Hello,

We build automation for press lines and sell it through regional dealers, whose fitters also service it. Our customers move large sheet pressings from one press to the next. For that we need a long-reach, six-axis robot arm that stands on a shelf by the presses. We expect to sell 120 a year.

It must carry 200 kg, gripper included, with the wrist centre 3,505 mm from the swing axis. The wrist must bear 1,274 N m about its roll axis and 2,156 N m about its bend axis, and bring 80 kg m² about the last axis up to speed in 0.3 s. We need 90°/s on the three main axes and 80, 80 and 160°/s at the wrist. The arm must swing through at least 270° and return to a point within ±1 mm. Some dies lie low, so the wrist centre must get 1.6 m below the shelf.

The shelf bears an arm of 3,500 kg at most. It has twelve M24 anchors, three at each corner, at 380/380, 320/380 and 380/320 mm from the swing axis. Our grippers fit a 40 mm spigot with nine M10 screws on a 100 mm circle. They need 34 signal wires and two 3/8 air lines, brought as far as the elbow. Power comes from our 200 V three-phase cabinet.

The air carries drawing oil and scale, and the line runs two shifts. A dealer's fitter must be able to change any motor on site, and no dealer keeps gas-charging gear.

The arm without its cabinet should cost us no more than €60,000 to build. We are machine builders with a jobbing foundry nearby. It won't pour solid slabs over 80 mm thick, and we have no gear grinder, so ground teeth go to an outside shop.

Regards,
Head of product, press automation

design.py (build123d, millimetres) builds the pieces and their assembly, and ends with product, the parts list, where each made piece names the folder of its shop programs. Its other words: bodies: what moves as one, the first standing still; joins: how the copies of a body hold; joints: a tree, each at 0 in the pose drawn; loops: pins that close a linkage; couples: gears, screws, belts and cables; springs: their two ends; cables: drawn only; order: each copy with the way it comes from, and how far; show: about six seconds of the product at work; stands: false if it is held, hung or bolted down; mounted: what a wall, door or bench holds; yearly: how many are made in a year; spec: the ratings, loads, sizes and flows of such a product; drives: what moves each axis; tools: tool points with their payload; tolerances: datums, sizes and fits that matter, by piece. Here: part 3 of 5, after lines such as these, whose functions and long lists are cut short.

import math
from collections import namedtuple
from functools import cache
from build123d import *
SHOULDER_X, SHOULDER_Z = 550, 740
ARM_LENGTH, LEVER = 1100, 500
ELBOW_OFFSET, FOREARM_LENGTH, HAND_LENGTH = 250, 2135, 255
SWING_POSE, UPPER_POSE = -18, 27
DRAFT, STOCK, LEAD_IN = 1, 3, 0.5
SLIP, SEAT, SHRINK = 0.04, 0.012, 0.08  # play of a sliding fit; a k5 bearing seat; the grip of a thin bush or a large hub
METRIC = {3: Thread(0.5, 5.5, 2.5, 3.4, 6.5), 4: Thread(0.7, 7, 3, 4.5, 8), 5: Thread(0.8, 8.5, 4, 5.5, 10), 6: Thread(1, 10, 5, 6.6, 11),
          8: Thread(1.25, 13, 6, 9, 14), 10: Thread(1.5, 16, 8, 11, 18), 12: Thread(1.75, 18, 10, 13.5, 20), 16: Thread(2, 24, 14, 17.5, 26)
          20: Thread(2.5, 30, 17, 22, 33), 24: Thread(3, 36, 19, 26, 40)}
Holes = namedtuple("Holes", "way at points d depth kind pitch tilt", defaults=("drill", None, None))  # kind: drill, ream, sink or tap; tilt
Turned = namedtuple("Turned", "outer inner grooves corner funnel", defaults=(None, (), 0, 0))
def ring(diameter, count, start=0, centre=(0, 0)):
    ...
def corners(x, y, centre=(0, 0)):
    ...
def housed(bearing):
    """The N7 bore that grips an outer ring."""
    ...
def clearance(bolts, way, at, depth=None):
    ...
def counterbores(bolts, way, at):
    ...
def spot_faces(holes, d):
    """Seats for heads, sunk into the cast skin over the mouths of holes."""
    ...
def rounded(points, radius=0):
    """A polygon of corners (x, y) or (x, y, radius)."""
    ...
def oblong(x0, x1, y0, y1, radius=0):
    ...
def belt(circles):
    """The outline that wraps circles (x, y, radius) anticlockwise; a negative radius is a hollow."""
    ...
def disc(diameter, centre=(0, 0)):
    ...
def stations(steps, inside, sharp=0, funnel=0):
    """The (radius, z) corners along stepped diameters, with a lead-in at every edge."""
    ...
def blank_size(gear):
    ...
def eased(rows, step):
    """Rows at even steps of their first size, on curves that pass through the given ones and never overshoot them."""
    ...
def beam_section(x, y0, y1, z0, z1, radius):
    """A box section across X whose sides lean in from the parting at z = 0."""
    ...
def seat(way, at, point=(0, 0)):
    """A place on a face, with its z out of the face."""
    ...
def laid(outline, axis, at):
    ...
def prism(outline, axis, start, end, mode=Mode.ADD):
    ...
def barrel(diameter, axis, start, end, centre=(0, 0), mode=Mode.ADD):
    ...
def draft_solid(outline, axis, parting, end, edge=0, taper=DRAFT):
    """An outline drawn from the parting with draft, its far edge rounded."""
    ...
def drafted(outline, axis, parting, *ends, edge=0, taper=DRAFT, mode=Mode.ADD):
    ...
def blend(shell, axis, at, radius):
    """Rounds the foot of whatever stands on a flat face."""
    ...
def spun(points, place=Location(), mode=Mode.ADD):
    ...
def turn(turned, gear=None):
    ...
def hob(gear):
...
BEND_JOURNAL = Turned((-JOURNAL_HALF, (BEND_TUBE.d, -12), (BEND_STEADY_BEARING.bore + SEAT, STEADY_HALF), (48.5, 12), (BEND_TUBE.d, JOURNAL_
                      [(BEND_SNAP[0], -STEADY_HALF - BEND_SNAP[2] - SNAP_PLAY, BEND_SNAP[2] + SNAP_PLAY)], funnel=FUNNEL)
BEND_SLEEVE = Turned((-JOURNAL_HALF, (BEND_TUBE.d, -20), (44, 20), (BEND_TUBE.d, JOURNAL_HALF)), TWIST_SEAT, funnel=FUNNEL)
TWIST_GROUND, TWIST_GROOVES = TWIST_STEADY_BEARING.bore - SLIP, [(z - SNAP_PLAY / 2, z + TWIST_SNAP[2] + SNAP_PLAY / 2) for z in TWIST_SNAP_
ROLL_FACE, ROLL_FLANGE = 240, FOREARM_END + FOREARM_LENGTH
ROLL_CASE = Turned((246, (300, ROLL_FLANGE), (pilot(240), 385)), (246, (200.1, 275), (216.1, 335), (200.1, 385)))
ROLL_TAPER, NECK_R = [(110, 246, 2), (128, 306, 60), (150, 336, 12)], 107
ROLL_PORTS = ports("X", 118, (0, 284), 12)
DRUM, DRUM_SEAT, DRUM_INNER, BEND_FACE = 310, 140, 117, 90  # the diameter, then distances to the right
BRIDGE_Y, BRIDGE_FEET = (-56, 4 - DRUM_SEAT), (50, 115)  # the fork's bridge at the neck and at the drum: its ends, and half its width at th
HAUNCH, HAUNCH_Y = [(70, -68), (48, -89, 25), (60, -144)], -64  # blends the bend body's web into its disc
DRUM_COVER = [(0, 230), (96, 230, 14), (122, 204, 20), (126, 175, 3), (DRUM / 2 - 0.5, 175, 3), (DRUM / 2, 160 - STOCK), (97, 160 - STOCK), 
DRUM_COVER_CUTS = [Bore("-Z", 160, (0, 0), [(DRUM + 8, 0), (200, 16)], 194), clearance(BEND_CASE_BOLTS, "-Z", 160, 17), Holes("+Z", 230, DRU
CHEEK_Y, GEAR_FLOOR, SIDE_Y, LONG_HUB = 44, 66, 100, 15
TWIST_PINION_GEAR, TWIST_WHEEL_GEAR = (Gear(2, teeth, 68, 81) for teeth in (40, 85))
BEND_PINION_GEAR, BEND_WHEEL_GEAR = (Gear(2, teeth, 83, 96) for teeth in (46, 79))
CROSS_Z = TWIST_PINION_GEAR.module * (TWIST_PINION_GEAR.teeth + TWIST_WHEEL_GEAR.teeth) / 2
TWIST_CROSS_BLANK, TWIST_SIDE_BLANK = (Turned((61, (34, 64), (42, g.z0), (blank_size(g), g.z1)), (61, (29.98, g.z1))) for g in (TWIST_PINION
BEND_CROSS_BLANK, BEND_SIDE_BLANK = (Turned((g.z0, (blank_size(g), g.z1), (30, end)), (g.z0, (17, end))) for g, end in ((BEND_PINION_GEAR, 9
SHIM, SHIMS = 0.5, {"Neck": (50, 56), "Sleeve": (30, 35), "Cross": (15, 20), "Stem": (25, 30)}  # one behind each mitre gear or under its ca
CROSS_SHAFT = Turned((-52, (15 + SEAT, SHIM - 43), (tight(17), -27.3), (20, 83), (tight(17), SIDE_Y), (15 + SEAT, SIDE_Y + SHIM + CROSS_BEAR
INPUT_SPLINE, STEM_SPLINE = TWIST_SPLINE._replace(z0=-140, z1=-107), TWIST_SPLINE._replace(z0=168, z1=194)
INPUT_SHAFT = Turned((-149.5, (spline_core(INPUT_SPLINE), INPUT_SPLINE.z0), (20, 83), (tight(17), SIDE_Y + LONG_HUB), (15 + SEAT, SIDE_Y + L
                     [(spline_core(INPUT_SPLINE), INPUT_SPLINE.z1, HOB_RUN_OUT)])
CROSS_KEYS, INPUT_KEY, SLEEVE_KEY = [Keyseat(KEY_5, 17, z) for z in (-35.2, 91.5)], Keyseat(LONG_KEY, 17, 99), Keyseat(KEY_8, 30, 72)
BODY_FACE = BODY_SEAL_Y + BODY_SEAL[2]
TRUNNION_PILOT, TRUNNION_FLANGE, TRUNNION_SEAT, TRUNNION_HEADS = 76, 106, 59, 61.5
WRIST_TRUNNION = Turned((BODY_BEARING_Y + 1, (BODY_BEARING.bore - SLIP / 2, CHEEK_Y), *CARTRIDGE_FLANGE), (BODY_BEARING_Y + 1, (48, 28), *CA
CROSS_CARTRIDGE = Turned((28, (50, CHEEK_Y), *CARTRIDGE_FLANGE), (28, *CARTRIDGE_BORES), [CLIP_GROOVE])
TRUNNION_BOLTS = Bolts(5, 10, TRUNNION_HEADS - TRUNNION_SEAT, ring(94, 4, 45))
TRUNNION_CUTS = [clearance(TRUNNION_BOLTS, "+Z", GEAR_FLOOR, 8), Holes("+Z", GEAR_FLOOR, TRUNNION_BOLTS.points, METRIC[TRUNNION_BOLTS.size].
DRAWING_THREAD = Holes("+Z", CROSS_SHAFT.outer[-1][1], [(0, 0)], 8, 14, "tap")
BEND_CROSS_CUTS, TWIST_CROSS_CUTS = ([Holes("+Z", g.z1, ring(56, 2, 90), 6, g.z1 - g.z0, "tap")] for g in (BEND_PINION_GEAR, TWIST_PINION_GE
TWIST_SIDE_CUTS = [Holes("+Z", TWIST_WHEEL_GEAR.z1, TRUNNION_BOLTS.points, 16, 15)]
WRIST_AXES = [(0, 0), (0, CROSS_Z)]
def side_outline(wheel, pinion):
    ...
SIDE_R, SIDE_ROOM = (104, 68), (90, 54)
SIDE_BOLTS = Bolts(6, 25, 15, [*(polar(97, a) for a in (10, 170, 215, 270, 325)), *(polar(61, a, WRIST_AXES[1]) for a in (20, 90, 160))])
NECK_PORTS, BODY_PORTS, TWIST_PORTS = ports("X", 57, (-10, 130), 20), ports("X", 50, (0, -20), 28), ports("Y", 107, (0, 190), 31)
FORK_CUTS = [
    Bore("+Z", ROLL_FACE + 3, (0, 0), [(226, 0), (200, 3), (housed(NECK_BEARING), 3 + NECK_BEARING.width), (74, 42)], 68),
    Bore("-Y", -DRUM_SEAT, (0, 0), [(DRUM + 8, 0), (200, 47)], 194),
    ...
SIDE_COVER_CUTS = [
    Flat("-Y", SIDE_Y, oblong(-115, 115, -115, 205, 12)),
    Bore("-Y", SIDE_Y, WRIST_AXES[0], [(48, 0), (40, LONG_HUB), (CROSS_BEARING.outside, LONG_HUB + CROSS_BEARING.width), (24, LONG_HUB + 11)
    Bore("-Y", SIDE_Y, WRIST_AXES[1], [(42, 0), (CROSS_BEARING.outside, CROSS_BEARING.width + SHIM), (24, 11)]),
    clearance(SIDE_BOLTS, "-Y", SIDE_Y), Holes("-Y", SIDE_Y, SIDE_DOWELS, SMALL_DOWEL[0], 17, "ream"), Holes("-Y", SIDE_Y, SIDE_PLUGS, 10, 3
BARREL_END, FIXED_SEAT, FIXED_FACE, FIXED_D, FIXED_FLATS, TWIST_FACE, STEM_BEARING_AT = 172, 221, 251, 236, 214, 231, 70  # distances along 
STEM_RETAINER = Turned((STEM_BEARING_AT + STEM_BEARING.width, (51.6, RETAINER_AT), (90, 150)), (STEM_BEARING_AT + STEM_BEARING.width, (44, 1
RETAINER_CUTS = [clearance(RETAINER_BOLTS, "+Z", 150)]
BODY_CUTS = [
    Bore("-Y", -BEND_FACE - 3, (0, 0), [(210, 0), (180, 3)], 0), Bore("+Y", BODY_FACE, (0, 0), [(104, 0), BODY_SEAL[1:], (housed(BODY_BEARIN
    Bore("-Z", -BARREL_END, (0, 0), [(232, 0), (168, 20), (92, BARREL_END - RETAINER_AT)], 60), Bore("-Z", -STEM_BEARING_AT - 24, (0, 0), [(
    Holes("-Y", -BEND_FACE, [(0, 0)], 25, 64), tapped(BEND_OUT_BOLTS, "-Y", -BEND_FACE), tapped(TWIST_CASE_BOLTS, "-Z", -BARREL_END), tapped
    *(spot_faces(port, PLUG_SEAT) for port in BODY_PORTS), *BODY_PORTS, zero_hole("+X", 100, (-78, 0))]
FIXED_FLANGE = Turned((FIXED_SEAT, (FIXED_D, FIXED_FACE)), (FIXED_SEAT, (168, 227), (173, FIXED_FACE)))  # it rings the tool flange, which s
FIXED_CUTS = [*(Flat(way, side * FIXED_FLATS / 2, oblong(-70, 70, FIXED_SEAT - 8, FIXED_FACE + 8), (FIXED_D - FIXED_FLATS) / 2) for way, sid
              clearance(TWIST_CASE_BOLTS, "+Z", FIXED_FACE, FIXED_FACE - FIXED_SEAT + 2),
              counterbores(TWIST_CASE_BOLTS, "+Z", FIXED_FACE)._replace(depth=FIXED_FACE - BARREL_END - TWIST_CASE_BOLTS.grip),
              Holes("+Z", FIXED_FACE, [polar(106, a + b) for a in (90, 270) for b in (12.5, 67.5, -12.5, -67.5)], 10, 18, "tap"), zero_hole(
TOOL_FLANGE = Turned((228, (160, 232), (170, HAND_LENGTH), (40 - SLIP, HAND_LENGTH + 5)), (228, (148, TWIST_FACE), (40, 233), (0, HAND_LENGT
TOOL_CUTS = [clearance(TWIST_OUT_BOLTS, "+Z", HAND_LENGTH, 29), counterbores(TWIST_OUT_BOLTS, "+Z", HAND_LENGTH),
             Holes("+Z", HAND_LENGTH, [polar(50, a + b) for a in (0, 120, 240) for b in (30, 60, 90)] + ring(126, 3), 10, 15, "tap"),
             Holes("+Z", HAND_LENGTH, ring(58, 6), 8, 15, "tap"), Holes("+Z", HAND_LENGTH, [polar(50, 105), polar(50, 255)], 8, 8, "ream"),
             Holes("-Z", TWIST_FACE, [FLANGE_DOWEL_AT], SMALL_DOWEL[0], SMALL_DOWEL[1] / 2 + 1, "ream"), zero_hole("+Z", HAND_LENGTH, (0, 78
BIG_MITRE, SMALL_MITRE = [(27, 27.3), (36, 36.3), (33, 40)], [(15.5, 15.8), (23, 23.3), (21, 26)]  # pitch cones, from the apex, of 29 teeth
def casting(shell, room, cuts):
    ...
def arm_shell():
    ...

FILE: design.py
@cache
def arm_room():
    rows = [(x, y0 + ARM_WALL * (1.7 if 300 < x < 500 else 1), y1 - ARM_WALL, z0 + ARM_WALL, z1 - ARM_WALL) for x, y0, y1, z0, z1 in eased(ARM_ROWS, 60)]
    cored, floor = HUB_BEARING.outside / 2 - STOCK, HUB_SPLIT + HUB_BEARING.width + 2 - STOCK
    with BuildPart() as room:
        loft([beam_section(*row, 10) for row in rows if 70 < row[0] < CROTCH])
        prism(oblong(0, 230, -200, 200), "Y", HUB_FACE - HUB_T - 4, 300, Mode.SUBTRACT)
        prism(oblong(ARM_EYE[0] - 30, ARM_EYE[0] + 30, ARM_EYE[1] - 30, 260, 12), "Z", 8, 60, Mode.SUBTRACT)
        spun([(0, -45), (cored, -45), (cored, floor), (95, floor), (95, 25), (115, 31, 8), (115, 180, 10), (100, 190), (100, HUB_FACE + 40), (0, HUB_FACE + 40)], seat("+Y", 0))
        prism(oblong(CROTCH, 1250, -PRONG[0], PRONG[0], 25), "Z", -140, 120)
        barrel(94, "Y", -PRONG[1] - 30, PRONG[1] + 30, (ARM_LENGTH, 0))
        barrel(PIN_CORE, "Y", BALANCER_Y - FORK_HALF - 20, HUB_FACE + 30, (0, BALANCER_LEVER))
        prism(oblong(HATCH[0] + 22, HATCH[1] - 22, HATCH[2] + 22, HATCH[3] - 22, 16), "Z", 0, HATCH_Z + 25)
        barrel(GROMMET_HOLE, "X", CROTCH - 80, CROTCH + 10, CROTCH_EXIT[1])
        barrel(GROMMET_HOLE, "X", -160, -80, HUB_ENTRY[1])
    return room.part


def make_lower_arm():
    return casting(arm_shell(), arm_room(), ARM_CUTS)


@cache
def crank_shell():
    lever = belt([(0, 0, 100), (0, LEVER, 62)])
    with BuildPart() as shell:
        drafted(lever, "Y", ROD_Y, ROD_Y + FORK_HALF - 1, ROD_Y - FORK_HALF + 1, edge=10)
        drafted(BLADE_OUTLINE, "Y", ROD_Y, ROD_Y + BLADE_HALF, ROD_Y - BLADE_HALF)
        spun([(0, -HUB_SPLIT - HUB_BEARING.width - STOCK), (81, -HUB_SPLIT - HUB_BEARING.width - STOCK), (81, 20), (BARREL_D / 2, 20, 8), (BARREL_D / 2, HUB_FACE - HUB_T, 12),
              (HUB_D / 2, HUB_FACE - HUB_T, 8), (HUB_D / 2, HUB_FACE + STOCK), (0, HUB_FACE + STOCK)], seat("-Y", 0))
        drafted(disc(90, (0, LEVER)), "Y", ROD_Y, ROD_Y + FORK_HALF + STOCK, ROD_Y - FORK_HALF - STOCK)
        for angle, x, back in DOGS:
            foot = LEDGE[2] - 48
            prism(Rot(0, 0, -angle) * rounded([(x, -150, 0), (x, foot, 2), (x + 26 * back, foot, 10), (x + 90 * back, -100, 0)]), "Y", -STOP_Y - 26, 24 - STOP_Y)
        for p in WEIGHT_BOLTS.points:
            drafted(disc(56, p), "Y", ROD_Y, ROD_Y + WEIGHT_GAP + STOCK, ROD_Y - WEIGHT_GAP - STOCK)
    return shell.part


@cache
def crank_room():
    with BuildPart() as room:
        spun([(0, -40), (60, -40), (60, 42), (113, 46, 12), (113, 180, 10), (100, 190), (100, HUB_FACE + 40), (0, HUB_FACE + 40)], seat("-Y", 0))
        prism(belt([(0, 60, 77), (0, LEVER - 60, 46)]), "Y", ROD_Y - 46, ROD_Y + 40)
        prism(rounded([*FORK_FLOOR, *FORK_FLOOR_BACK[::-1]], 10), "Y", ROD_Y - FORK_HALF, ROD_Y + FORK_HALF, Mode.SUBTRACT)
        prism(rounded([(-76, 590, 0), (-76, 460, 30), (-20, 415, 30), (*FORK_FLOOR[0], 10), (*FORK_FLOOR[1], 0), (160, 590, 0)]), "Y", ROD_Y - FORK_GAP, ROD_Y + FORK_GAP)
        barrel(PIN_CORE, "Y", ROD_Y - FORK_HALF - 25, ROD_Y + FORK_HALF + 25, (0, LEVER))
    return room.part


def make_crank():
    return casting(crank_shell(), crank_room(), CRANK_CUTS)


@cache
def rod_shell():
    with BuildPart() as shell:
        drafted(ROD_OUTLINE, "Y", 0, ROD_HALF, -ROD_HALF, edge=6)
        for x in (0, ARM_LENGTH):
            drafted(disc(2 * ROD_EYE, (x, 0)), "Y", 0, EYE_HALF + STOCK, -EYE_HALF - STOCK)
        for x, bottom, top in ROD_BEADS:
            drafted(oblong(x - 5, x + 5, bottom, top, 3), "Y", 0, ROD_HALF + 2, -ROD_HALF - 2)
        spun([(0, ROD_HALF - 5), (242, ROD_HALF - 5), (250, ROD_HALF + 1), (0, ROD_HALF + 1)], seat("-Y", 0, (475, -160)), Mode.SUBTRACT)  # a shallow arch in the right side
    return shell.part


@cache
def rod_room():
    with BuildPart() as room:
        for x in (0, ARM_LENGTH):
            drafted(disc(52, (x, 0)), "Y", 0, 60, -60)
    return room.part


def make_link_rod():
    return casting(rod_shell(), rod_room(), ROD_CUTS)


@cache
def housing_shell():
    side = belt([(0, 0, 98), (118, -205, 22), (ELBOW_OFFSET - 20, -225, 20), (ELBOW_OFFSET - 20, HOUSING_TOP - 26, 20), (132, HOUSING_TOP + 14, -20), (86, DECK - 20, 20), (-3, DECK - 22, 22), (-65, 132, -40)])
    lever = belt([(0, LEVER, 62), (-4, 300, 24), (20, 215, 30), (80, 215, 24), (84, 330, 22)])
    with BuildPart() as shell:
        drafted(side, "Y", 0, HOUSING_HALF, -HOUSING_HALF, edge=12)
        spun([(0, HOUSING_BOTTOM - STOCK), (TUBE_R + 1, HOUSING_BOTTOM - STOCK), (TUBE_R + 1, -245, 6), (118, -235, 10), (118, 178, 20), (HOUSING_BOSS + STOCK, 205, 20), (HOUSING_BOSS + STOCK, HOUSING_TOP + STOCK), (0, HOUSING_TOP + STOCK)], Pos(ELBOW_OFFSET, 0, 0))
        drafted(disc(172), "Y", 0, HOUSING_BOSS + STOCK, -HOUSING_BOSS - STOCK)
        drafted(lever, "Y", ROD_Y, ROD_Y + FORK_HALF - 1, ROD_Y - FORK_HALF + 1, edge=10)
        drafted(disc(90, (0, LEVER)), "Y", ROD_Y, ROD_Y + FORK_HALF + STOCK, ROD_Y - FORK_HALF - STOCK)
        (x, z), (wide, high) = USER_PANEL_AT, USER_PANEL_SIZE
        drafted(oblong(x - wide / 2 - 2, x + wide / 2 + 2, z - high / 2 - 2, z + high / 2 + 2, 10), "Y", 20 - HOUSING_HALF, USER_PANEL_Y)
        for z in HOUSING_PADS:
            drafted(oblong(ELBOW_OFFSET + 100, ELBOW_OFFSET + 124, z - 10, z + 10, 5), "Y", 0, 34, -34)
    return shell.part


@cache
def housing_room():
    core = END_CAP[0] / 2 - STOCK
    with BuildPart() as room:
        prism(rounded([(-8, 98), (70, 70), (100, 0), (82, -62), (52, -130), (128, -200), (190, -200), (190, 262), (118, 262), (90, DECK - 18), (-8, DECK - 18)], 10), "Y", 16 - HOUSING_HALF, HOUSING_HALF - 16)
        barrel(232, "Z", -260, 300, COLUMN, Mode.SUBTRACT)
        spun([(0, HOUSING_BOTTOM - 40), (58, HOUSING_BOTTOM - 40), (58, -236), (102, -228, 14), (102, 272, 14), (58, 278), (58, HOUSING_TOP + 40), (0, HOUSING_TOP + 40)], Pos(ELBOW_OFFSET, 0, 0))
        spun([(0, -150), (core, -150), (core, -62), (76, -56, 8), (76, 56, 8), (core, 62), (core, 150), (0, 150)], seat("+Y", 0))
        prism(rounded([(-90, 590, 0), (-90, 350, 0), (-30, 350, 0), (20, 410, 20), (74, 450, 30), (74, 590, 0)]), "Y", ROD_Y - FORK_GAP, ROD_Y + FORK_GAP)
        prism(rounded([(5, 240), (80, 240), (72, 410), (5, 450)], 10), "Y", ROD_Y - 44, ROD_Y + 42)
        barrel(PIN_CORE, "Y", ROD_Y - FORK_HALF - 25, ROD_Y + FORK_HALF + 25, (0, LEVER))
        (x, z), (wide, high) = USER_PANEL_AT, USER_WINDOW
        prism(oblong(x - wide / 2, x + wide / 2, z - high / 2, z + high / 2, 10), "Y", USER_PANEL_Y - 25, 18 - HOUSING_HALF)
        barrel(GROMMET_HOLE, "Z", DECK - 40, DECK + 25, DECK_EXIT)
        prism(CABLE_WINDOW, "Y", -42, 42)
        prism(belt([(10, 10, 50), (60, 120, 42)]), "Y", -41, 41)
    return room.part


def make_elbow_housing():
    return casting(housing_shell(), housing_room(), HOUSING_CUTS)


@cache
def gearbox_shell():
    foot = [(-134, -134), (40, -134), (134, -70), (134, 70), (40, 134), (-134, 134)]
    with BuildPart() as shell:
        drafted(rounded(GEARBOX_PLAN, 36), "Z", LID_Z + STOCK, 385)
        loft([laid(rounded([(x - math.copysign(1.8, x), y - math.copysign(1.8, y)) for x, y in GEARBOX_PLAN], 36), "Z", 386), laid(rounded(foot, 70), "Z", 328)], ruled=True)
        spun([(0, HOUSING_TOP - 6 - STOCK), (65, HOUSING_TOP - 6 - STOCK), (66, HOUSING_TOP - STOCK), (131, HOUSING_TOP - STOCK), (132, 335), (0, 335)])
        for s in (1, -1):  # a sunk field in each side
            prism(oblong(-95, 15, 408, 450, 14), "Y", s * 157, s * 175, Mode.SUBTRACT)
    return shell.part

@cache
def gearbox_room():
    foot = [(-117, -117), (36, -117), (117, -62), (117, 62), (36, 117), (-117, 117)]
    with BuildPart() as room:
        prism(rounded(GEARBOX_ROOM, 30), "Z", 398, LID_Z + 30)
        loft([laid(rounded(GEARBOX_ROOM, 30), "Z", 398), laid(rounded(foot, 62), "Z", HOUSING_TOP + GEARBOX_BOLTS.grip)], ruled=True)
        spun([(0, 320), (74, 320), (68, 345, 10), (66, GEARBOX_BOSS + STOCK), (0, GEARBOX_BOSS + STOCK)], mode=Mode.SUBTRACT)
        barrel(GEARBOX_CORE, "Z", HOUSING_TOP - 40, 430)
    return room.part


def make_wrist_gear_case():
    return casting(gearbox_shell(), gearbox_room(), GEARBOX_CUTS)


def tube_head(z):
    """The top of a forearm tube, with stock on its spigot."""
    return [(0, z + TUBE_PILOT[1] + STOCK), (TUBE_PILOT[0] / 2 + STOCK, z + TUBE_PILOT[1] + STOCK), (TUBE_PILOT[0] / 2 + STOCK, z + STOCK), (TUBE_R, z + STOCK)]


@cache
def bolt_pockets(z):
    """Four pockets under a tube's flange, in which its screws are reached."""
    rib, floor, length = POCKET
    top = z - TUBE_FLANGE
    with BuildPart() as pockets:
        spun([(floor, top - STOCK, 4), (floor, top - length + 8, 12), (TUBE_R + 1, top - length), (TUBE_R + 20, top - length), (TUBE_R + 20, top - STOCK)])
        prism(oblong(-rib, rib, -200, 200), "Z", top - length - 1, top + 1, Mode.SUBTRACT)
        prism(oblong(-200, 200, -rib, rib), "Z", top - length - 1, top + 1, Mode.SUBTRACT)
    return pockets.part


@cache
def extension_shell():
    with BuildPart() as shell:
        spun([*tube_head(HOUSING_BOTTOM), (TUBE_R, EXTENSION_END - STOCK), (0, EXTENSION_END - STOCK)])
    return shell.part


@cache
def extension_room():
    inside, top, bottom = TUBE_R - TUBE_WALL, HOUSING_BOTTOM - TUBE_FLANGE - STOCK, EXTENSION_END + 38
    with BuildPart() as room:
        spun([(0, HOUSING_BOTTOM + 50), (45, HOUSING_BOTTOM + 50), (45, top, 5), (inside, top, 5), (inside, bottom, 5), (46, bottom, 5), (46, EXTENSION_END - 50), (0, EXTENSION_END - 50)])
    return room.part


def make_extension_tube():
    return casting(extension_shell(), extension_room(), EXTENSION_CUTS + KEY_HOLES)


@cache
def forearm_shell():
    with BuildPart() as shell:
        spun([*tube_head(EXTENSION_END), (TUBE_R, -900, 300), (95, -1330, 900), (95, -1672, 20), (DRUM / 2, -1726, 14), (DRUM / 2, FOREARM_END - STOCK), (0, FOREARM_END - STOCK)])
        for z, r in FOREARM_PADS:
            drafted(oblong(r - 14, r + 7, z - 9, z + 9, 4), "Y", 0, 30, -30)
    return shell.part


@cache
def forearm_room():
    top = EXTENSION_END
    with BuildPart() as room:
        spun([(0, top + 50), (45, top + 50), (45, top - 20), (56, top - 35, 10), (56, top - 152, 20), (97, top - 185, 20), (97, -900, 300), (82, -1330, 900), (82, -1685, 30), (113, -1722, 10), (113, -1810), (0, -1810)])
        add(bolt_pockets(EXTENSION_END))
    return room.part


def make_forearm():
    return casting(forearm_shell(), forearm_room(), FOREARM_CUTS)


def pulled(y0=-DRUM, y1=DRUM, z0=-DRUM, z1=DRUM):
    """Fork and bend body are parted at x = 0: this drafts the flat sides of a feature away from there."""
    upper, lower = (draft_solid(oblong(y0, y1, z0, z1), "X", 0, end) for end in (DRUM, -DRUM))
    add(upper + lower, mode=Mode.INTERSECT)


def port_bosses(pair):
    drafted(disc(PLUG_SEAT + 10, pair[0].points[0]), "X", 0, *(spot_faces(port, PLUG_SEAT).at for port in pair))


@cache
def fork_shell():
    with BuildPart() as shell:
        spun([(0, 168), (52, 168), (66, 186, 40), (NECK_R, 229, 12), (NECK_R, ROLL_FACE + 3 + STOCK), (0, ROLL_FACE + 3 + STOCK)])
        with BuildPart():  # the gear room
            drafted(side_outline(*SIDE_R), "Y", SIDE_Y + STOCK, CHEEK_Y - 0.5, edge=8)
            pulled(y0=CHEEK_Y)
        with BuildPart():  # the cross shaft's barrel
            prism(belt([(0, CROSS_Z, 54), (38, 185, 20), (-38, 185, 20)]), "Y", -62, CHEEK_Y + 8)
            pulled(y0=-60)
        with BuildPart() as bridge:  # it flares from the neck into the drum's rim
            loft([laid(rounded([(-foot, 102), (foot, 102), (57, 202), (-57, 202)], 18), "Y", y) for y, foot in zip(BRIDGE_Y, BRIDGE_FEET)])
            fillet(bridge.faces().sort_by(Axis.Y)[0].edges(), 12)
            pulled(y0=BRIDGE_Y[1] + 1, z0=104, z1=200)
        for radius, inner, edge in ((130, BEND_FACE + 5, 6), (DRUM / 2, DRUM_INNER, 5)):
            with BuildPart():
                spun([(0, inner - 0.5), (radius, inner - 0.5, edge), (radius, DRUM_SEAT + STOCK), (0, DRUM_SEAT + STOCK)], seat("-Y", 0))
                pulled(y1=-inner)
        port_bosses(NECK_PORTS)
    return shell.part


@cache
def fork_room():
    with BuildPart() as room:
        spun([(0, -42), (39, -42, 3), (39, 38), (35, 38), (35, 80), (0, 80)], seat("+Y", 0, WRIST_AXES[1]))
        spun([(0, CROSS_Z), (37.5, CROSS_Z), (37.5, 201), (34, 201), (34, 280), (0, 280)])
        prism(side_outline(SIDE_ROOM[0] - STOCK, SIDE_ROOM[1] - STOCK), "Y", GEAR_FLOOR + STOCK, SIDE_Y + 30)
        barrel(70, "Y", CHEEK_Y - 10, 80)
        barrel(194, "Y", -DRUM_SEAT - 30, -BEND_FACE + 5)
        prism(oblong(-30, 30, 124, 176, 14), "Y", -100, -68)  # cored out from the reducer's bore
        prism(oblong(-24, 24, 90, 130), "Y", -94, -74)
    return room.part


def make_wrist_fork():
    return casting(fork_shell(), fork_room(), FORK_CUTS)


@cache
def body_shell():
    with BuildPart() as shell:
        spun([(0, -20), (40, -20), (40, -92, 20), (98, -139), (0, -139)])
        prism(rounded([(-36, 0), (-36, -92, 20), (-58, -142), (58, -142), (36, -92, 20), (36, 0)]), "Y", -BEND_FACE, -16)
        prism(rounded([*((-x, *rest) for x, *rest in HAUNCH), *HAUNCH[::-1]]), "Y", -BEND_FACE, HAUNCH_Y)
        pulled(y0=2 - BEND_FACE, y1=38)
        with BuildPart():
            spun([(0, -136), (98, -136, 6), (FIXED_FLATS / 2, -146, 6), (FIXED_FLATS / 2, -BARREL_END - STOCK), (0, -BARREL_END - STOCK)])
            pulled(z1=-136.5)
        with BuildPart():
            spun([(0, 61.5), (100, 61.5, 6), (100, BEND_FACE + 3 + STOCK), (0, BEND_FACE + 3 + STOCK)], seat("-Y", 0))
            pulled(y1=-62)
        barrel(96, "Y", -70, BODY_FACE + STOCK)
        port_bosses(BODY_PORTS)
    return shell.part


@cache
def body_room():
    with BuildPart() as room:
        barrel(56, "Y", -30, 70)
        spun([(0, 0), (24.5, 0), (24.5, -56), (22, -60), (22, -STEM_BEARING_AT - 24), (30, -STEM_BEARING_AT - 24), (30, -149), (81, -149), (81, -205), (0, -205)])
    return room.part


def make_bend_body():
    return casting(body_shell(), body_room(), BODY_CUTS)


@cache
def drum_cover_shell():
    with BuildPart() as shell:
        spun([*DRUM_COVER[:6], (0, DRUM_COVER[5][1])])
    return shell.part


@cache
def drum_cover_room():
    with BuildPart() as room:
        spun([(0, 130), (DRUM_COVER[6][0], 130), *DRUM_COVER[7:]])
    return room.part


def make_drum_cover():
    return casting(drum_cover_shell(), drum_cover_room(), DRUM_COVER_CUTS)


@cache
def side_cover_shell():
    with BuildPart() as shell:
        drafted(side_outline(*SIDE_R), "Y", SIDE_Y - STOCK, SIDE_Y + SIDE_BOLTS.grip, edge=1.5)
        drafted(rounded([(-52, -84), (52, -84), (84, -5), (62, 108), (-62, 108), (-84, -5)], 28), "Y", SIDE_Y + 10, 135, edge=12)
        blend(shell, "Y", SIDE_Y + SIDE_BOLTS.grip, 3)
    return shell.part


def make_side_cover():
    return casting(side_cover_shell(), None, SIDE_COVER_CUTS)


# ================================================================ plate and sheet
def plate(outline, thickness, cuts=(), axis="Z", start=0):
    with BuildPart() as piece:
        prism(outline, axis, start, start + thickness)
        machine(cuts)
    return piece.part


def centred(size, radius, centre=(0, 0)):
    return oblong(centre[0] - size[0] / 2, centre[0] + size[0] / 2, centre[1] - size[1] / 2, centre[1] + size[1] / 2, radius)


def screw_holes(bolts):
    return [disc(METRIC[bolts.size].clear, p) for p in bolts.points]


def panel_outline():
    windows = [centred(s.window, 2, at) for s in (POWER_SOCKET, SIGNAL_SOCKET) for at in s.places]
    return centred(PANEL_SIZE, 8) - [*windows, disc(USER_HOLE, BASE_USER_AT), *(disc(AIR_HOLE, p) for p in BASE_AIR_AT), *screw_holes(PANEL_BOLTS)]


def gasket_outline():
    return centred(PANEL_SIZE, 8) - [centred(BOX_OPENING, 12), *(disc(GASKET_SPACER + 0.6, p) for p in PANEL_BOLTS.points)]


def user_panel_outline():
    return centred(USER_PANEL_SIZE, 8) - [disc(USER_HOLE, ELBOW_USER_AT), *(disc(AIR_HOLE, p) for p in ELBOW_AIR_AT), *screw_holes(USER_PANEL_BOLTS)]


def hatch_outline():
    return oblong(*HATCH, 12) - screw_holes(HATCH_BOLTS)


def bar_outline():
    """Each lead is tied to it through a slot."""
    x = BAR_BOLTS.points[0][0]
    return centred((28, 234), 6, (x, 0)) - [*(centred((12, 6), 2, (x, y)) for y in range(-80, 81, 16)), *screw_holes(BAR_BOLTS)]


def make_harness_bar():
    return plate(bar_outline(), PANEL_T)


def case_outline():
    return disc(CASE_D) - [disc(CABLE_TUBE.d + 1), *screw_holes(CASE_BOLTS)]


def make_swing_gear_case():
    return plate(case_outline(), CASE_T, CASE_CUTS)


def tube_ring_outline():
    return disc(TUBE_RING) - disc(CABLE_TUBE.d + 0.4)


def make_cable_tube_ring():
    return plate(tube_ring_outline(), TUBE_BOLTS.grip, [clearance(TUBE_BOLTS, "+Z", TUBE_BOLTS.grip)])


def shim_outline():
    return disc(ELBOW_PIN.outer[4][0]) - [disc(ELBOW_SEAL[0] + 0.6), *screw_holes(ELBOW_BOLTS)]


def make_elbow_shim():
    return plate(shim_outline(), ELBOW_SHIM)


def trunnion_shim_outline():
    return disc(TRUNNION_FLANGE) - [disc(TRUNNION_PILOT + 0.6), *screw_holes(TRUNNION_BOLTS)]


def make_trunnion_shim():
    return plate(trunnion_shim_outline(), SHIM)


def make_connector_panel():
    return plate(panel_outline(), PANEL_T, PANEL_CUTS)


def make_panel_gasket():
    return plate(gasket_outline(), GASKET_FREE)


def make_user_panel():
    return plate(user_panel_outline(), PANEL_T, USER_PANEL_CUTS)


def make_arm_hatch():
    return plate(hatch_outline(), HATCH_T)


def make_shoulder_cover():
    with BuildPart() as cover:
        barrel(COVER_D, "Z", 0, COVER_T)
        chamfer(cover.edges().sort_by(Axis.Z)[-1], LEAD_IN)
        machine(COVER_CUTS)
    return cover.part


def make_motor_plate():
    return plate(rounded(GEARBOX_PLAN, 36), LID_T, LID_CUTS)


def make_motor_spacer():
    return plate(centred((SMALL.flange, SMALL.flange), 10), SPACER_T + SPACER_PILOT[1], SPACER_CUTS, start=-SPACER_PILOT[1])


def make_right_weight():  # flame-cut plate, as the foundry pours no wall so thick
    return plate(RIGHT_WEIGHT_OUTLINE, WEIGHT_T, RIGHT_WEIGHT_CUTS)


def make_left_weight():
    return plate(LEFT_WEIGHT_OUTLINE, WEIGHT_T, LEFT_WEIGHT_CUTS)


def make_stop_block():
    return plate(centred(STOP_SIZE[:2], STOP_CORNER), STOP_SIZE[2], STOP_CUTS)


def make_lifting_post():
    return plate(POST_OUTLINE, POST_Y[1] - POST_Y[0], POST_CUTS, "Y", POST_Y[0])


def make_left_bracket():
    return plate(LEFT_BRACKET_OUTLINE, BRACKET_T, LEFT_BRACKET_CUTS, "Y", LEFT_BRACKET_Y)


def make_right_bracket():
    return plate(RIGHT_BRACKET_OUTLINE, BRACKET_T, RIGHT_BRACKET_CUTS, "Y", RIGHT_BRACKET_Y - BRACKET_T)


def make_balancer_eye():
    return plate(BALANCER_EYE_OUTLINE, 2 * EYE_HALF, BALANCER_EYE_CUTS, "Y", -EYE_HALF)


def make_battery_board():
    return plate(centred(BOARD_SIZE, 2) - [disc(3.2, p) for p in BOARD_HOLES], BOARD_T)


def make_fan_shroud():
    out, t, r, (z0, z1) = SHROUD_HALF, SHROUD_T, SHROUD_CORNER, SHROUD_Z
    with BuildPart() as shroud:
        prism(rounded([(-out, out), (out, out, r + t), (out, -out, r + t), (-out, -out), (-out, t - out), (out - t, t - out, r), (out - t, out - t, r), (-out, out - t)]), "Z", z0, z1 - 4 * t)
        prism(rounded([(out, z0), (out, z1, 2 * t), (-out, z1), (-out, z1 - t), (out - t, z1 - t, t), (out - t, z0)]), "Y", r + 2 * t - out, out - r - 2 * t)
        prism(disc(SHROUD_HOLE) + oblong(-out - 1, 0, -SHROUD_SLOT / 2, SHROUD_SLOT / 2), "Z", z1 - t - 1, z1 + 1, Mode.SUBTRACT)
        for z in FAN_Z:
            barrel(FAN_HOLE, "X", out - t - 1, out + 1, (0, z), Mode.SUBTRACT)
        for hole in screw_holes(SHROUD_BOLTS):
            prism(hole, "Y", -out - 1, out + 1, Mode.SUBTRACT)
        machine(SHROUD_CUTS)
    return shroud.part


# ================================================================ turned pieces, gears and tubes
def turned_piece(turned, cuts=(), gear=None, key=None, spline=None):
    with BuildPart() as piece:
        turn(turned, gear)
        if spline:
            hob(spline)
        if key:
            keyway(key, turned.inner[1][0], turned.outer[0], turned.outer[-1][1])
        machine(cuts)
    return piece.part


def tube(d, wall, z0, z1, cuts=()):
    return plate(disc(d) - disc(d - 2 * wall), z1 - z0, cuts, start=z0)


def make_centre_gear():
    return turned_piece(CENTRE_BLANK, gear=CENTRE_GEAR, key=KEY_20)


def make_idler_gear():
    return turned_piece(IDLER_BLANK, gear=IDLER_GEAR)


def make_idler_pin():
    return turned_piece(IDLER_PIN, IDLER_PIN_CUTS)


def make_stop_pin():
    return turned_piece(STOP_PIN, STOP_PIN_CUTS)


def make_pinion_shaft():
    with BuildPart() as shaft:
        turn(PINION_SHAFT, SWING_PINION)
        keyway(KEY_12, BIG.shaft, *PINION_KEYWAY)
        machine(PINION_SHAFT_CUTS)
    return shaft.part


def make_cable_tube():
    return tube(CABLE_TUBE.d, CABLE_TUBE.wall, CABLE_TUBE.bottom, CABLE_TUBE.top)


def make_eye_pin():
    return turned_piece(EYE_PIN)


def make_eye_sleeve():
    return turned_piece(EYE_SLEEVE, EYE_SLEEVE_CUTS)


def make_elbow_pin():
    return turned_piece(ELBOW_PIN, ELBOW_PIN_CUTS)


def make_balancer_tube():
    return tube(CAN, CAN_WALL, *CAN_Z, CAN_CUTS)


def make_balancer_head():
    return turned_piece(CAN_HEAD)


def make_balancer_trunnion():
    return turned_piece(STUB)


def make_balancer_cap():
    return turned_piece(CAP, CAP_CUTS)


def make_balancer_rod():
    return plate(disc(ROD_D), ROD_LENGTH, BALANCER_ROD_CUTS + ROD_FLATS)


def make_balancer_piston():
    return turned_piece(PISTON)


def coil(spring):
    return tube(spring.outer, spring.wire, 0, SPRING_FITTED - 2 * spring.step)


def make_outer_spring():
    return coil(OUTER_SPRING)


def make_middle_spring():
    return coil(MIDDLE_SPRING)


def make_inner_spring():
    return coil(INNER_SPRING)


def make_roll_pinion():
    return turned_piece(ROLL_PINION_BLANK, gear=ROLL_PINION, key=KEY_6)


def make_bend_pinion():
    return turned_piece(BEND_PINION_BLANK, gear=BEND_PINION, key=KEY_6)


def make_twist_pinion():
    return turned_piece(TWIST_PINION_BLANK, gear=TWIST_PINION, key=KEY_6)


def make_roll_wheel():
    return turned_piece(ROLL_WHEEL_BLANK, gear=ROLL_WHEEL, key=KEY_8)


def make_bend_wheel():
    return turned_piece(BEND_WHEEL_BLANK, gear=BEND_WHEEL, key=KEY_8)


def make_twist_wheel():
    return turned_piece(TWIST_WHEEL_BLANK, gear=TWIST_WHEEL, key=KEY_6)


def make_roll_tube():
    return tube(ROLL_TUBE.d, ROLL_TUBE.wall, JOURNAL_Z + JOURNAL_HALF, ROLL_TUBE.top)


def make_lower_roll_tube():
    return tube(ROLL_TUBE.d, ROLL_TUBE.wall, ROLL_TUBE.bottom, JOURNAL_Z - JOURNAL_HALF)


def make_bend_tube():
    return tube(BEND_TUBE.d, BEND_TUBE.wall, JOURNAL_Z + JOURNAL_HALF, BEND_TUBE.top)


def make_lower_bend_tube():
    return tube(BEND_TUBE.d, BEND_TUBE.wall, 0, BEND_SPAN)


def make_twist_tube():
    with BuildPart() as shaft:
        prism(disc(TWIST_GROUND) - disc(TWIST_TUBE.d - 2 * TWIST_TUBE.wall), "Z", TWIST_TUBE.bottom, TWIST_TUBE.top)
        for groove in TWIST_GROOVES:
            prism(disc(TWIST_TUBE.d) - disc(TWIST_SNAP[0]), "Z", *groove, Mode.SUBTRACT)
    return shaft.part

def make_roll_top_stub():
    return turned_piece(ROLL_TOP_STUB, [ROLL_TOP_KEY])


def make_bend_top_stub():
    return turned_piece(BEND_TOP_STUB, [BEND_TOP_KEY])


def make_twist_top_stub():
    return turned_piece(TWIST_TOP_STUB, [TWIST_TOP_KEY])


def make_twist_stub():
    return turned_piece(TWIST_STUB, spline=TWIST_SPLINE)


def make_roll_end_stub():
    return turned_piece(ROLL_END_STUB, spline=ROLL_SPLINE)


def make_bend_end_stub():
    return turned_piece(BEND_END_STUB, spline=BEND_SPLINE)


def make_roll_journal():
    return turned_piece(ROLL_JOURNAL)


def make_bend_journal():
    return turned_piece(BEND_JOURNAL)


def make_bend_sleeve():
    return turned_piece(BEND_SLEEVE)


def make_cross_shaft():
    return turned_piece(CROSS_SHAFT, [*CROSS_KEYS, DRAWING_THREAD])


def make_bend_input_shaft():
    return turned_piece(INPUT_SHAFT, [INPUT_KEY], spline=INPUT_SPLINE)


def make_wrist_trunnion():
    return turned_piece(WRIST_TRUNNION, TRUNNION_CUTS)


def make_cross_cartridge():
    return turned_piece(CROSS_CARTRIDGE, TRUNNION_CUTS)


def make_bend_side_pinion():
    return turned_piece(BEND_CROSS_BLANK, BEND_CROSS_CUTS, gear=BEND_PINION_GEAR, key=KEY_5)


def make_bend_side_wheel():
    return turned_piece(BEND_SIDE_BLANK, gear=BEND_WHEEL_GEAR, key=KEY_5)


def make_twist_side_pinion():
    return turned_piece(TWIST_CROSS_BLANK, TWIST_CROSS_CUTS, gear=TWIST_PINION_GEAR, key=KEY_8)


def make_twist_side_wheel():
    return turned_piece(TWIST_SIDE_BLANK, TWIST_SIDE_CUTS, gear=TWIST_WHEEL_GEAR, key=KEY_8)


def make_stem_retainer():
    return turned_piece(STEM_RETAINER, RETAINER_CUTS)


def make_fixed_flange():
    return turned_piece(FIXED_FLANGE, FIXED_CUTS)


def make_tool_flange():
    return turned_piece(TOOL_FLANGE, TOOL_CUTS)


# ================================================================ bought parts
def hexagon(flats):
    return rounded(ring(flats / math.cos(math.pi / 6), 6))


@cache
def make_screw(size, length):
    thread = METRIC[size]
    with BuildPart() as screw:
        spun([(0, -length), (size / 2 - 0.5, -length), (size / 2, 0.5 - length), (size / 2, 0), (thread.head / 2, 0), (thread.head / 2, 0.9 * size), (thread.head / 2 - 0.1 * size, size), (0, size)])
        prism(hexagon(thread.key), "Z", 0.45 * size, size, Mode.SUBTRACT)
    return screw.part


@cache
def make_pin(d, length):
    return turned_piece(Turned((0, (d, length))))


def make_stud(d, length):
    return turned_piece(Turned((-length, (d, 0))))


@cache
def make_key(key):
    return plate(key_outline(key, 0), key.height, axis="X")


def raceway(b, play):
    land, rib = (b.bore + share * (b.outside - b.bore) + 2 * play for share in (0.32, 0.6))
    if b.bore < 20:
        return 0, (land, b.width)
    return 0, (land, b.width / 3 - play), (rib, 2 * b.width / 3 + play), (land, b.width)


@cache
def make_inner_ring(b):
    return turned_piece(Turned(raceway(b, 0), (0, (b.bore, b.width))))


@cache
def make_outer_ring(b):
    return turned_piece(Turned((0, (b.outside, b.width)), raceway(b, SLIP)))


def make_circlip(inner, outer, thickness):
    return plate(disc(outer) - disc(inner) - oblong(0, outer, -3, 3), thickness)


def make_ball():
    with BuildPart() as ball:
        Sphere(BALL_D / 2)
        prism(disc(BALL_D + 1) - disc(BALL_JOINT.bore), "Z", -BALL_WIDTH / 2, BALL_WIDTH / 2, Mode.INTERSECT)
    return ball.part


def make_ball_race():
    with BuildPart() as race:
        turn(Turned((-BALL_JOINT.width / 2, (BALL_JOINT.outside, BALL_JOINT.width / 2))))
        Sphere(BALL_D / 2 + SLIP, mode=Mode.SUBTRACT)
    return race.part


def make_bush():
    return turned_piece(Turned((0, (BUSH.outside + SLIP, BUSH.width)), (0, (BUSH.bore + 1.5 * SLIP, BUSH.width))))


def make_seal(shaft, bore, width):
    """A rubber-cased lip seal, open at z = 0."""
    lip, case, high = shaft / 2 - 0.4, (bore + SEAL_GRIP) / 2, (bore - shaft) / 2
    with BuildPart() as seal:
        spun([(case, 0), (case, width), (lip + 1.4, width), (lip, width / 3), (lip, width / 6), (lip + 0.25 * high, width / 6), (lip + 0.4 * high, 0.75 * width), (case - high / 5, 0.75 * width), (case - high / 5, 0)])
    return seal.part


def make_o_ring(bore, cord):
    with BuildPart() as seal:
        Torus((bore + cord) / 2, cord / 2)
    return seal.part


def make_end_cap(d, width):
    return turned_piece(Turned((0, (d + SEAL_GRIP, width)), (0, (0, 2), (d - 5, width))))


def make_stop_sleeve():
    return turned_piece(Turned((0, STOP_SLEEVE), (0, (STOP_PIN_D - 1.5, STOP_SLEEVE[1]))))


def make_v_ring():
    r = CABLE_TUBE.d / 2
    with BuildPart() as seal:
        spun([(r - 0.4, 4), (r + 2, 4), (r + 7, -0.3), (r + 8, 0.6), (r + 4, 4.5), (r + 6, 4.5), (r + 5, 9), (r - 0.4, 9)])
    return seal.part


def make_grommet(hole, bore, flange):
    """A push-in grommet with a rounded mouth."""
    r = (hole + GROMMET_GRIP) / 2
    with BuildPart() as grommet:
        spun([(bore / 2, -20, 1.5), (r - 1.5, -20), (r, -16), (r, 0), (flange / 2, 0), (flange / 2, 4, 1.5), (bore / 2, 4, 3)])
    return grommet.part


def make_harness_clamp():
    """A grommet that grips each of the lower arm's nine leads in a hole of its own."""
    with BuildPart() as clamp:
        turn(Turned((-20, (GROMMET_HOLE + GROMMET_GRIP, 0), (GROMMET_HOLE + 12, 4))))
        for d, point in zip(ARM_LEADS, LEAD_GRID):
            barrel(d, "Z", -20, 4, point, Mode.SUBTRACT)
    return clamp.part


def make_washer(bore, outside, thickness):
    return plate(disc(outside) - disc(bore + 0.1), thickness)


def make_needle_bearing(b):
    return turned_piece(Turned((0, (b.outside, b.width)), (0, (b.bore + SLIP, b.width))))


def make_nut(d, flats, height):
    return plate(hexagon(flats) - disc(d), height)


def make_lock_nut():
    with BuildPart() as nut:  # ISO 7040 M6
        prism(hexagon(10) - disc(6), "Z", 0, 5.2)
        spun([(3, 5.2), (4.7, 5.2), (4.7, 6.3), (4, 7), (3, 7)])
    return nut.part


def make_clinch_nut():
    return turned_piece(Turned((-0.9, (CLINCH_HOLE, 0), (7.9, 2)), (-0.9, (FAN_BOLTS.size, 2))))


def make_earth_lug():
    wide, thick, reach = LUG
    with BuildPart() as lug:
        prism(belt([(0, 0, wide / 2), (12, 0, 3)]) - disc(6.4), "Z", 0, thick)
        barrel(7, "X", 11, reach, (0, 4))
    return lug.part


def make_screw_plug(d, length, head, high):
    with BuildPart() as plug:  # DIN 908
        barrel(d, "Z", -length, 0)
        barrel(head, "Z", 0, high)
        prism(hexagon(d / 2), "Z", -high, high, Mode.SUBTRACT)
    return plug.part


def make_nipple():
    with BuildPart() as nipple:  # DIN 71412 A
        prism(hexagon(11), "Z", 0, 3.5)
        spun([(0, -5.5), (5, -5.5), (5, 0), (2.4, 1), (2.4, 6), (3.25, 7.5, 1.5), (2, 10), (0, 10)])
    return nipple.part


def make_eye_bolt(d):
    with BuildPart() as eye:  # DIN 580
        spun([(0, -1.5 * d), (d / 2, -1.5 * d), (d / 2, 0), (d, 0), (d, 0.3 * d), (0.5 * d, 0.75 * d), (0, 0.75 * d)])
        add(Solid.make_torus(1.42 * d, 0.4 * d, Plane.XZ.shift_origin((0, 0, 1.9 * d))))
    return eye.part


def make_buffer():
    with BuildPart() as buffer:
        spun([(0, -16), (5, -16), (5, 0), (BUFFER[0] / 2, 0), (BUFFER[0] / 2 - 2, BUFFER[1], 5), (0, BUFFER[1])])
    return buffer.part


def make_gland():
    with BuildPart() as gland:
        prism(hexagon(42), "Z", 0, 8)
        spun([(0, -12), (GLAND_THREAD[0] / 2, -12), (GLAND_THREAD[0] / 2, 4), (20, 4), (20, 26, 6), (0, 26)])
        barrel(29, "Z", -12, 26, mode=Mode.SUBTRACT)
    return gland.part


def make_bulkhead_socket(socket):
    with BuildPart() as housing:
        prism(centred(socket.flange, 3), "Z", 0, 4)
        prism(centred((socket.flange[0], socket.window[1] + 4), 4), "Z", 4, 29)
        prism(centred((socket.window[0] - 1, socket.window[1] - 1), 2), "Z", -16, 0)
        prism(centred((socket.window[0] - 4, socket.window[1] - 6), 2), "Z", 16, 29, Mode.SUBTRACT)
        machine([Holes("+Z", 4, corners(*socket.screws), METRIC[4].clear, 4)])
    return housing.part


def make_user_socket():
    with BuildPart() as socket:
        prism(centred((USER_FLANGE, USER_FLANGE), 5), "Z", 0, 4)
        spun([(0, -18), (USER_HOLE / 2 - 0.5, -18), (USER_HOLE / 2 - 0.5, 10), (23, 10), (23, 26, 2), (0, 26)])  # with its cap
        machine([Holes("+Z", 4, corners(USER_SCREWS, USER_SCREWS), METRIC[4].clear, 4)])
    return socket.part


def make_air_union():
    with BuildPart() as union:
        prism(hexagon(22), "Z", 0, 12)
        barrel(AIR_THREAD[0], "Z", -16, 0)
        barrel(10, "Z", -16, 4, mode=Mode.SUBTRACT)
        prism(hexagon(8), "Z", 7, 12, Mode.SUBTRACT)  # the pipe plug in its mouth
    return union.part


def make_battery():
    with BuildPart() as pack:
        prism(centred(BATTERY_SIZE[:2], 6), "Z", 0, BATTERY_SIZE[2])
        prism(centred((BATTERY_SIZE[0] + 26, 14), 4) - [disc(METRIC[4].clear, (x - BATTERY_AT[0], 0)) for x, _ in BATTERY_BOLTS.points], "Z", 0, BATTERY_BOLTS.grip)
    return pack.part


def make_standoff():
    return tube(STANDOFF[0], (STANDOFF[0] - 3) / 2, 0, STANDOFF[1])


def motor_section(m):
    return disc(m.body) + centred((m.body, 0.42 * m.body), 3) + centred((0.42 * m.body, m.body), 3)


def make_stator(m):
    z, reach, thread = m.power
    with BuildPart() as stator:
        prism(centred((m.flange, m.flange), 0.07 * m.flange) - screw_holes(m.bolts), "Z", 0, m.thick)
        barrel(m.pilot[0] - SLIP, "Z", -m.pilot[1], 0)
        prism(motor_section(m), "Z", m.thick, m.stator)
        prism(centred((thread + 14, thread + 14), 5, (0, z)), "X", 14 - reach, -m.body / 2 + 10)
        barrel(thread, "X", -reach, 14 - reach, (0, z))
        if m is BIG:
            for _, at in SHROUD_BOLTS.points:
                prism(centred((30, 30), 5, (0, at)), "Y", SHROUD_T - SHROUD_HALF, SHROUD_HALF - SHROUD_T)
            machine(BIG_PADS)
        spun([(0, -10), (m.shaft / 2 + 3.05, -10), (m.shaft / 2 + 3.05, m.thick + 9.95), (0.3 * m.body + 0.5, m.thick + 9.95), (0.3 * m.body + 0.5, m.stator - 14.95),
              (m.shaft / 2 + 0.05, m.stator - 14.95), (m.shaft / 2 + 0.05, m.length), (0, m.length)], mode=Mode.SUBTRACT)
    return stator.part


def make_rotor(m):
    with BuildPart() as rotor:
        turn(Turned((-m.reach, (m.shaft, -m.pilot[1] - SHAFT_SHOULDER), (m.shaft + 6, m.thick + 10), (0.6 * m.body, m.stator - 15), (m.shaft, m.brake - 4), (12, m.length - 14))))
        fixed_key(*((KEY_12, m.shaft, -62, -10) if m is BIG else (KEY_6, m.shaft, 2 - m.reach, -30)))
        if m is SMALL:
            machine(ROTOR_CUTS)
    return rotor.part


def make_brake(m):
    return tube(m.body, (m.body - m.shaft - 1) / 2, m.stator, m.brake)


def make_encoder(m):
    z, reach, thread = m.signal
    with BuildPart() as encoder:
        spun([(7, m.brake), (m.encoder / 2, m.brake), (m.encoder / 2 - 3, m.length, 10), (0, m.length), (0, m.length - 12), (7, m.length - 12)])
        barrel(thread + 6, "X", 10 - reach, -20, (0, z))
        barrel(thread, "X", -reach, 10 - reach, (0, z))
    return encoder.part


def make_plug(thread, length):
    """A keyed round plug whose coupling nut screws on to a motor's socket."""
    with BuildPart() as plug:
        spun([(thread / 2, -9), (thread / 2 + 4, -9), (thread / 2 + 4, 0.25 * length), (thread / 2, 0.3 * length), (thread / 2 - 1, 0.75 * length), (0.32 * thread, length), (0, length), (0, 0), (thread / 2, 0)])
    return plug.part


def make_fan():
    with BuildPart() as fan:
        prism(centred((FAN, FAN), 8) - [disc(FAN_HOLE + 2), *screw_holes(FAN_BOLTS)], "Z", 0, FAN_T)
        barrel(52, "Z", 0, FAN_T - 2)
        for k in range(7):
            prism(Rot(0, 0, 360 * k / 7) * rounded([(20, -6), (60, -8), (56, 30), (20, 10)], 3), "Z", 9, 17)
        for k in range(4):
            prism(Rot(0, 0, 90 * k + 20) * oblong(20, 69, -2, 2), "Z", 0, 4)
    return fan.part


def make_fan_guard():
    with BuildPart() as guard:
        for d in range(30, FAN, 17):
            prism(disc(d + 2) - disc(d - 2), "Z", 0, GUARD_T)
        for a in (45, 135):
            prism(Rot(0, 0, a) * oblong(-84, 84, -2, 2), "Z", 0, GUARD_T)
        for p in FAN_BOLTS.points:
            barrel(11, "Z", 0, GUARD_T, p)
        machine([clearance(FAN_BOLTS, "+Z", GUARD_T, 3)])
    return guard.part


def through_bolted(turned, bolts):
    """A reducer's output, with its screws sunk from the motor's side."""
    top = turned.outer[-1][1]
    return turned_piece(turned, [clearance(bolts, "+Z", top, top - turned.outer[0] + 1), counterbores(bolts, "+Z", top)])


def flanged(turned, bolts, top, thickness, cuts=()):
    return turned_piece(turned, [clearance(bolts, "+Z", top, thickness + 1), *cuts])


def make_swing_case():
    """A rib stands between each two of its screws."""
    flange = BASE_TOP + SWING_CASE_BOLTS.grip
    with BuildPart() as case:
        add(flanged(SWING_CASE, SWING_CASE_BOLTS, flange, SWING_CASE_BOLTS.grip, SWING_DRAIN))
        for x, y in SWING_CASE_BOLTS.points:
            prism(belt([(x, y, SWING_FLUTE / 2), (2 * x, 2 * y, SWING_FLUTE)]), "Z", flange, HEAD_BOTTOM, Mode.SUBTRACT)
    return case.part


def make_roll_case():
    """It tapers from its flange to the fork's neck; its screws are sunk in the taper."""
    heads = ROLL_FLANGE - ROLL_CASE_BOLTS.grip
    with BuildPart() as case:
        spun([*ROLL_TAPER, *stations(ROLL_CASE.outer, False)[2:], *stations(ROLL_CASE.inner, True)[::-1]])
        machine([clearance(ROLL_CASE_BOLTS, "+Z", ROLL_FLANGE), Holes("-Z", ROLL_FACE, ROLL_CASE_BOLTS.points, METRIC[ROLL_CASE_BOLTS.size].sink, heads - ROLL_FACE, "sink"),
                 *(spot_faces(port, PLUG_SEAT) for port in ROLL_PORTS), *ROLL_PORTS])
    return case.part


def keyed(turned, key, bore, z0, z1):
    with BuildPart() as piece:
        turn(turned)
        keyway(key, bore, z0, z1)
    return piece.part


def socketed(turned, spline, z0, z1):
    with BuildPart() as piece:
        turn(turned)
        spline_socket(spline, z0, z1)
    return piece.part


def make_swing_input():
    with BuildPart() as sleeve:
        turn(SWING_INPUT)
        fixed_key(KEY_20, 140, CENTRE_GEAR.z0, CENTRE_GEAR.z1 - 1)
    return sleeve.part


def make_bend_mitre_pinion():
    bore = housed(SLEEVE_BEARING) / 2
    with BuildPart() as pinion:
        spun([(bore, 27.3), *BIG_MITRE, (33, 52), (28, 52), (28, 92 - SHIM), (25 + SEAT / 2, 92 - SHIM), (25 + SEAT / 2, 150), (16.5, 150), (16.5, 108), (18, 108), (18, 44), (bore, 44)])
        spline_socket(BEND_SPLINE, 108, 150)
    return pinion.part


def make_bend_mitre_wheel():
    with BuildPart() as wheel:
        spun([(8.5, 27.3), *BIG_MITRE, (15, 40), (15, 41.5), (10, 41.5), (10, 43 - SHIM), (8.5, 43 - SHIM)])
        keyway(KEY_5, 17, 27, 44)
    return wheel.part


def make_neck_mitre_pinion():
    with BuildPart() as pinion:
        spun([(0, 15.8), *SMALL_MITRE, (17, 26), (17, 31 - SHIM), (15 + SEAT / 2, 31 - SHIM), (15 + SEAT / 2, 90), (8.2, 90), (8.2, 57), (0, 57)])
        spline_socket(TWIST_SPLINE, 63, 90)
    return pinion.part


def make_twist_mitre_wheel():
    with BuildPart() as wheel:
        spun([(10.5, 15.8), *SMALL_MITRE, (17.5, 26), (17.5, 48), (15 + SEAT / 2, 48), (15 + SEAT / 2, 81), (10.5, 81)])
        machine([SLEEVE_KEY])
    return wheel.part


def make_stem_mitre_pinion():
    neck, tip, z0, z1 = spline_core(STEM_SPLINE) / 2, blank_size(STEM_SPLINE) / 2, STEM_SPLINE.z0, STEM_SPLINE.z1
    with BuildPart() as pinion:
        spun([(0, 15.8), *SMALL_MITRE, (15, 26), (15, STEM_BEARING_AT - SHIM), (12.5 + SEAT / 2, STEM_BEARING_AT - SHIM), (12.5 + SEAT / 2, z0 - HOB_RUN_OUT),
              (neck, z0 - HOB_RUN_OUT), (neck, z0), (tip, z0), (tip, z1), (0, z1)])
        hob(STEM_SPLINE)
    return pinion.part


# ================================================================ where the links stand
def in_mesh(angle, teeth, other, toward):
    """How a gear is turned that meshes with one turned by angle, and lies in the direction toward from it."""
    return toward + 180 + 180 / other - (angle - toward) * teeth / other


def along(z, angle=0):
    return Pos(0, 0, z) * Rot(0, 0, angle)


TILT = math.radians(UPPER_POSE)
FLIP = Rot(180, 0, 0)
SHELF = (FOREARM_LENGTH + FIXED_FACE) * math.cos(TILT) - (ELBOW_OFFSET - FIXED_FLATS / 2) * math.sin(TILT) - SHOULDER_Z
HEAD = along(SHELF, 180)
BASE = HEAD * along(0, -SWING_POSE)
PANEL = BASE * Plane((BOX_X - GASKET_T, 0, PANEL_Z), x_dir=(0, -1, 0), z_dir=(-1, 0, 0)).location
BOARD = PANEL * Pos(*BOARD_AT, PANEL_T - STANDOFF[1]) * FLIP
STOP = BASE * Pos(-STOP_RADIUS, 0, BOX_TOP - STOP_SUNK)
STRIKER = HEAD * Pos(STOP_RADIUS, 0, 0)
BARS = [BASE * along(FLOOR_BOSS), HEAD * Pos(TIE_AT[0] - BAR_BOLTS.points[0][0], TIE_AT[1], TIE_Z)]
CASE = HEAD * along(0, SWING_MOTOR_ANGLE)
IDLER_TURN = in_mesh(0, CENTRE_GEAR.teeth, IDLER_GEAR.teeth, 0)
IDLER = CASE * Pos(IDLER_X, 0, 0) * along(0, IDLER_TURN)
PINION = CASE * Pos(PINION_X, 0, 0) * along(0, in_mesh(IDLER_TURN, IDLER_GEAR.teeth, SWING_PINION.teeth, 0))
SIDES = [HEAD * seat(way, 0, SHOULDER) for way in ("+Y", "-Y")]
BIG_MOTORS = [CASE * Pos(PINION_X, 0, 0) * along(SWING_MOTOR_Z, 180), *(side * along(COVER_Y + COVER_T) for side in SIDES)]  # swing, lower arm, upper arm
BIG_ROTORS = [PINION * along(SWING_MOTOR_Z), *BIG_MOTORS[1:]]
FANS = [motor * seat("+X", SHROUD_HALF, (0, z)) for motor in BIG_MOTORS[:2] for z in FAN_Z]
ARM = HEAD * Pos(SHOULDER_X, 0, SHOULDER_Z)
CRANK = ARM * Rot(0, -UPPER_POSE, 0)
HUBS = [ARM * seat("+Y", 0), CRANK * seat("-Y", 0)]
ROD = CRANK * Pos(0, ROD_Y, LEVER) * Rot(0, UPPER_POSE, 0)
FORE = ARM * Pos(ARM_LENGTH, 0, 0) * Rot(0, -UPPER_POSE, 0)
ELBOW_SIDES = [ARM * seat(way, 0, (ARM_LENGTH, 0)) for way in ("+Y", "-Y")]
BALANCER = HEAD * Pos(TRUNNION[0], BALANCER_Y, TRUNNION[1]) * Rot(0, 90 - BALANCER_TILT, 0)
BALANCER_SIDES = [BALANCER * seat(way, 0) for way in ("+Y", "-Y")]
CLAMPS = [ARM * seat("-X", *HUB_ENTRY), ARM * seat("+X", *CROTCH_EXIT)]
BUFFERS = [ARM * seat("-X", BUFFER_X, BUFFER_AT), *(HEAD * mouth for mouth in mouths(STOP_POST)), *(CRANK * mouth for mouth in mouths(*CRANK_BUFFERS))]
EARTH_LUGS = [*(PANEL * Pos(*EARTH_AT, 0) * FLIP * along(k * LUG[1], 180 * k) for k in (0, 1)), BASE * Pos(*EARTH_BOLT.points[0], FLOOR_BOSS) * along(0, 180),
              HEAD * Pos(*HEAD_EARTH_AT, CASE_TOP), ARM * seat("-X", HUB_ENTRY[0], ARM_EARTH_AT) * along(0, -90)]
BALANCER_EYE = ARM * Pos(0, BALANCER_Y, BALANCER_LEVER) * Rot(0, -BALANCER_TILT, 0)
PIVOTS = [CRANK * seat("+Y", ROD_Y, (0, LEVER)), FORE * seat("+Y", ROD_Y, (0, LEVER)), ARM * seat("+Y", BALANCER_Y, (0, BALANCER_LEVER))]
USER_PANEL = FORE * seat("-Y", USER_PANEL_Y, USER_PANEL_AT)
SHAFT = FORE * Pos(ELBOW_OFFSET, 0, 0)
TUBE_JOINTS = [SHAFT * along(z) for z in (HOUSING_BOTTOM, EXTENSION_END)]
SMALL_MOTORS = [SHAFT * Pos(*p, face) * along(0, a) for p, face, a in zip(MOTOR_PLACES, MOTOR_FACES, (0, 90, 90))]  # roll, bend, twist
SMALL_ROTORS = [SHAFT * Pos(*p, face) * along(0, in_mesh(0, wheel.teeth, pinion.teeth, a)) for p, face, wheel, pinion, a in zip(MOTOR_PLACES, MOTOR_FACES, WHEELS, PINIONS, MOTOR_ANGLES)]
TWIST_END = SHAFT * along(TWIST_TUBE.bottom) * FLIP
WRIST = SHAFT * along(-FOREARM_LENGTH)
APEX = WRIST * along(CROSS_Z)
SIDE_SEATS = [WRIST * seat("+Y", 0, p) for p in WRIST_AXES]
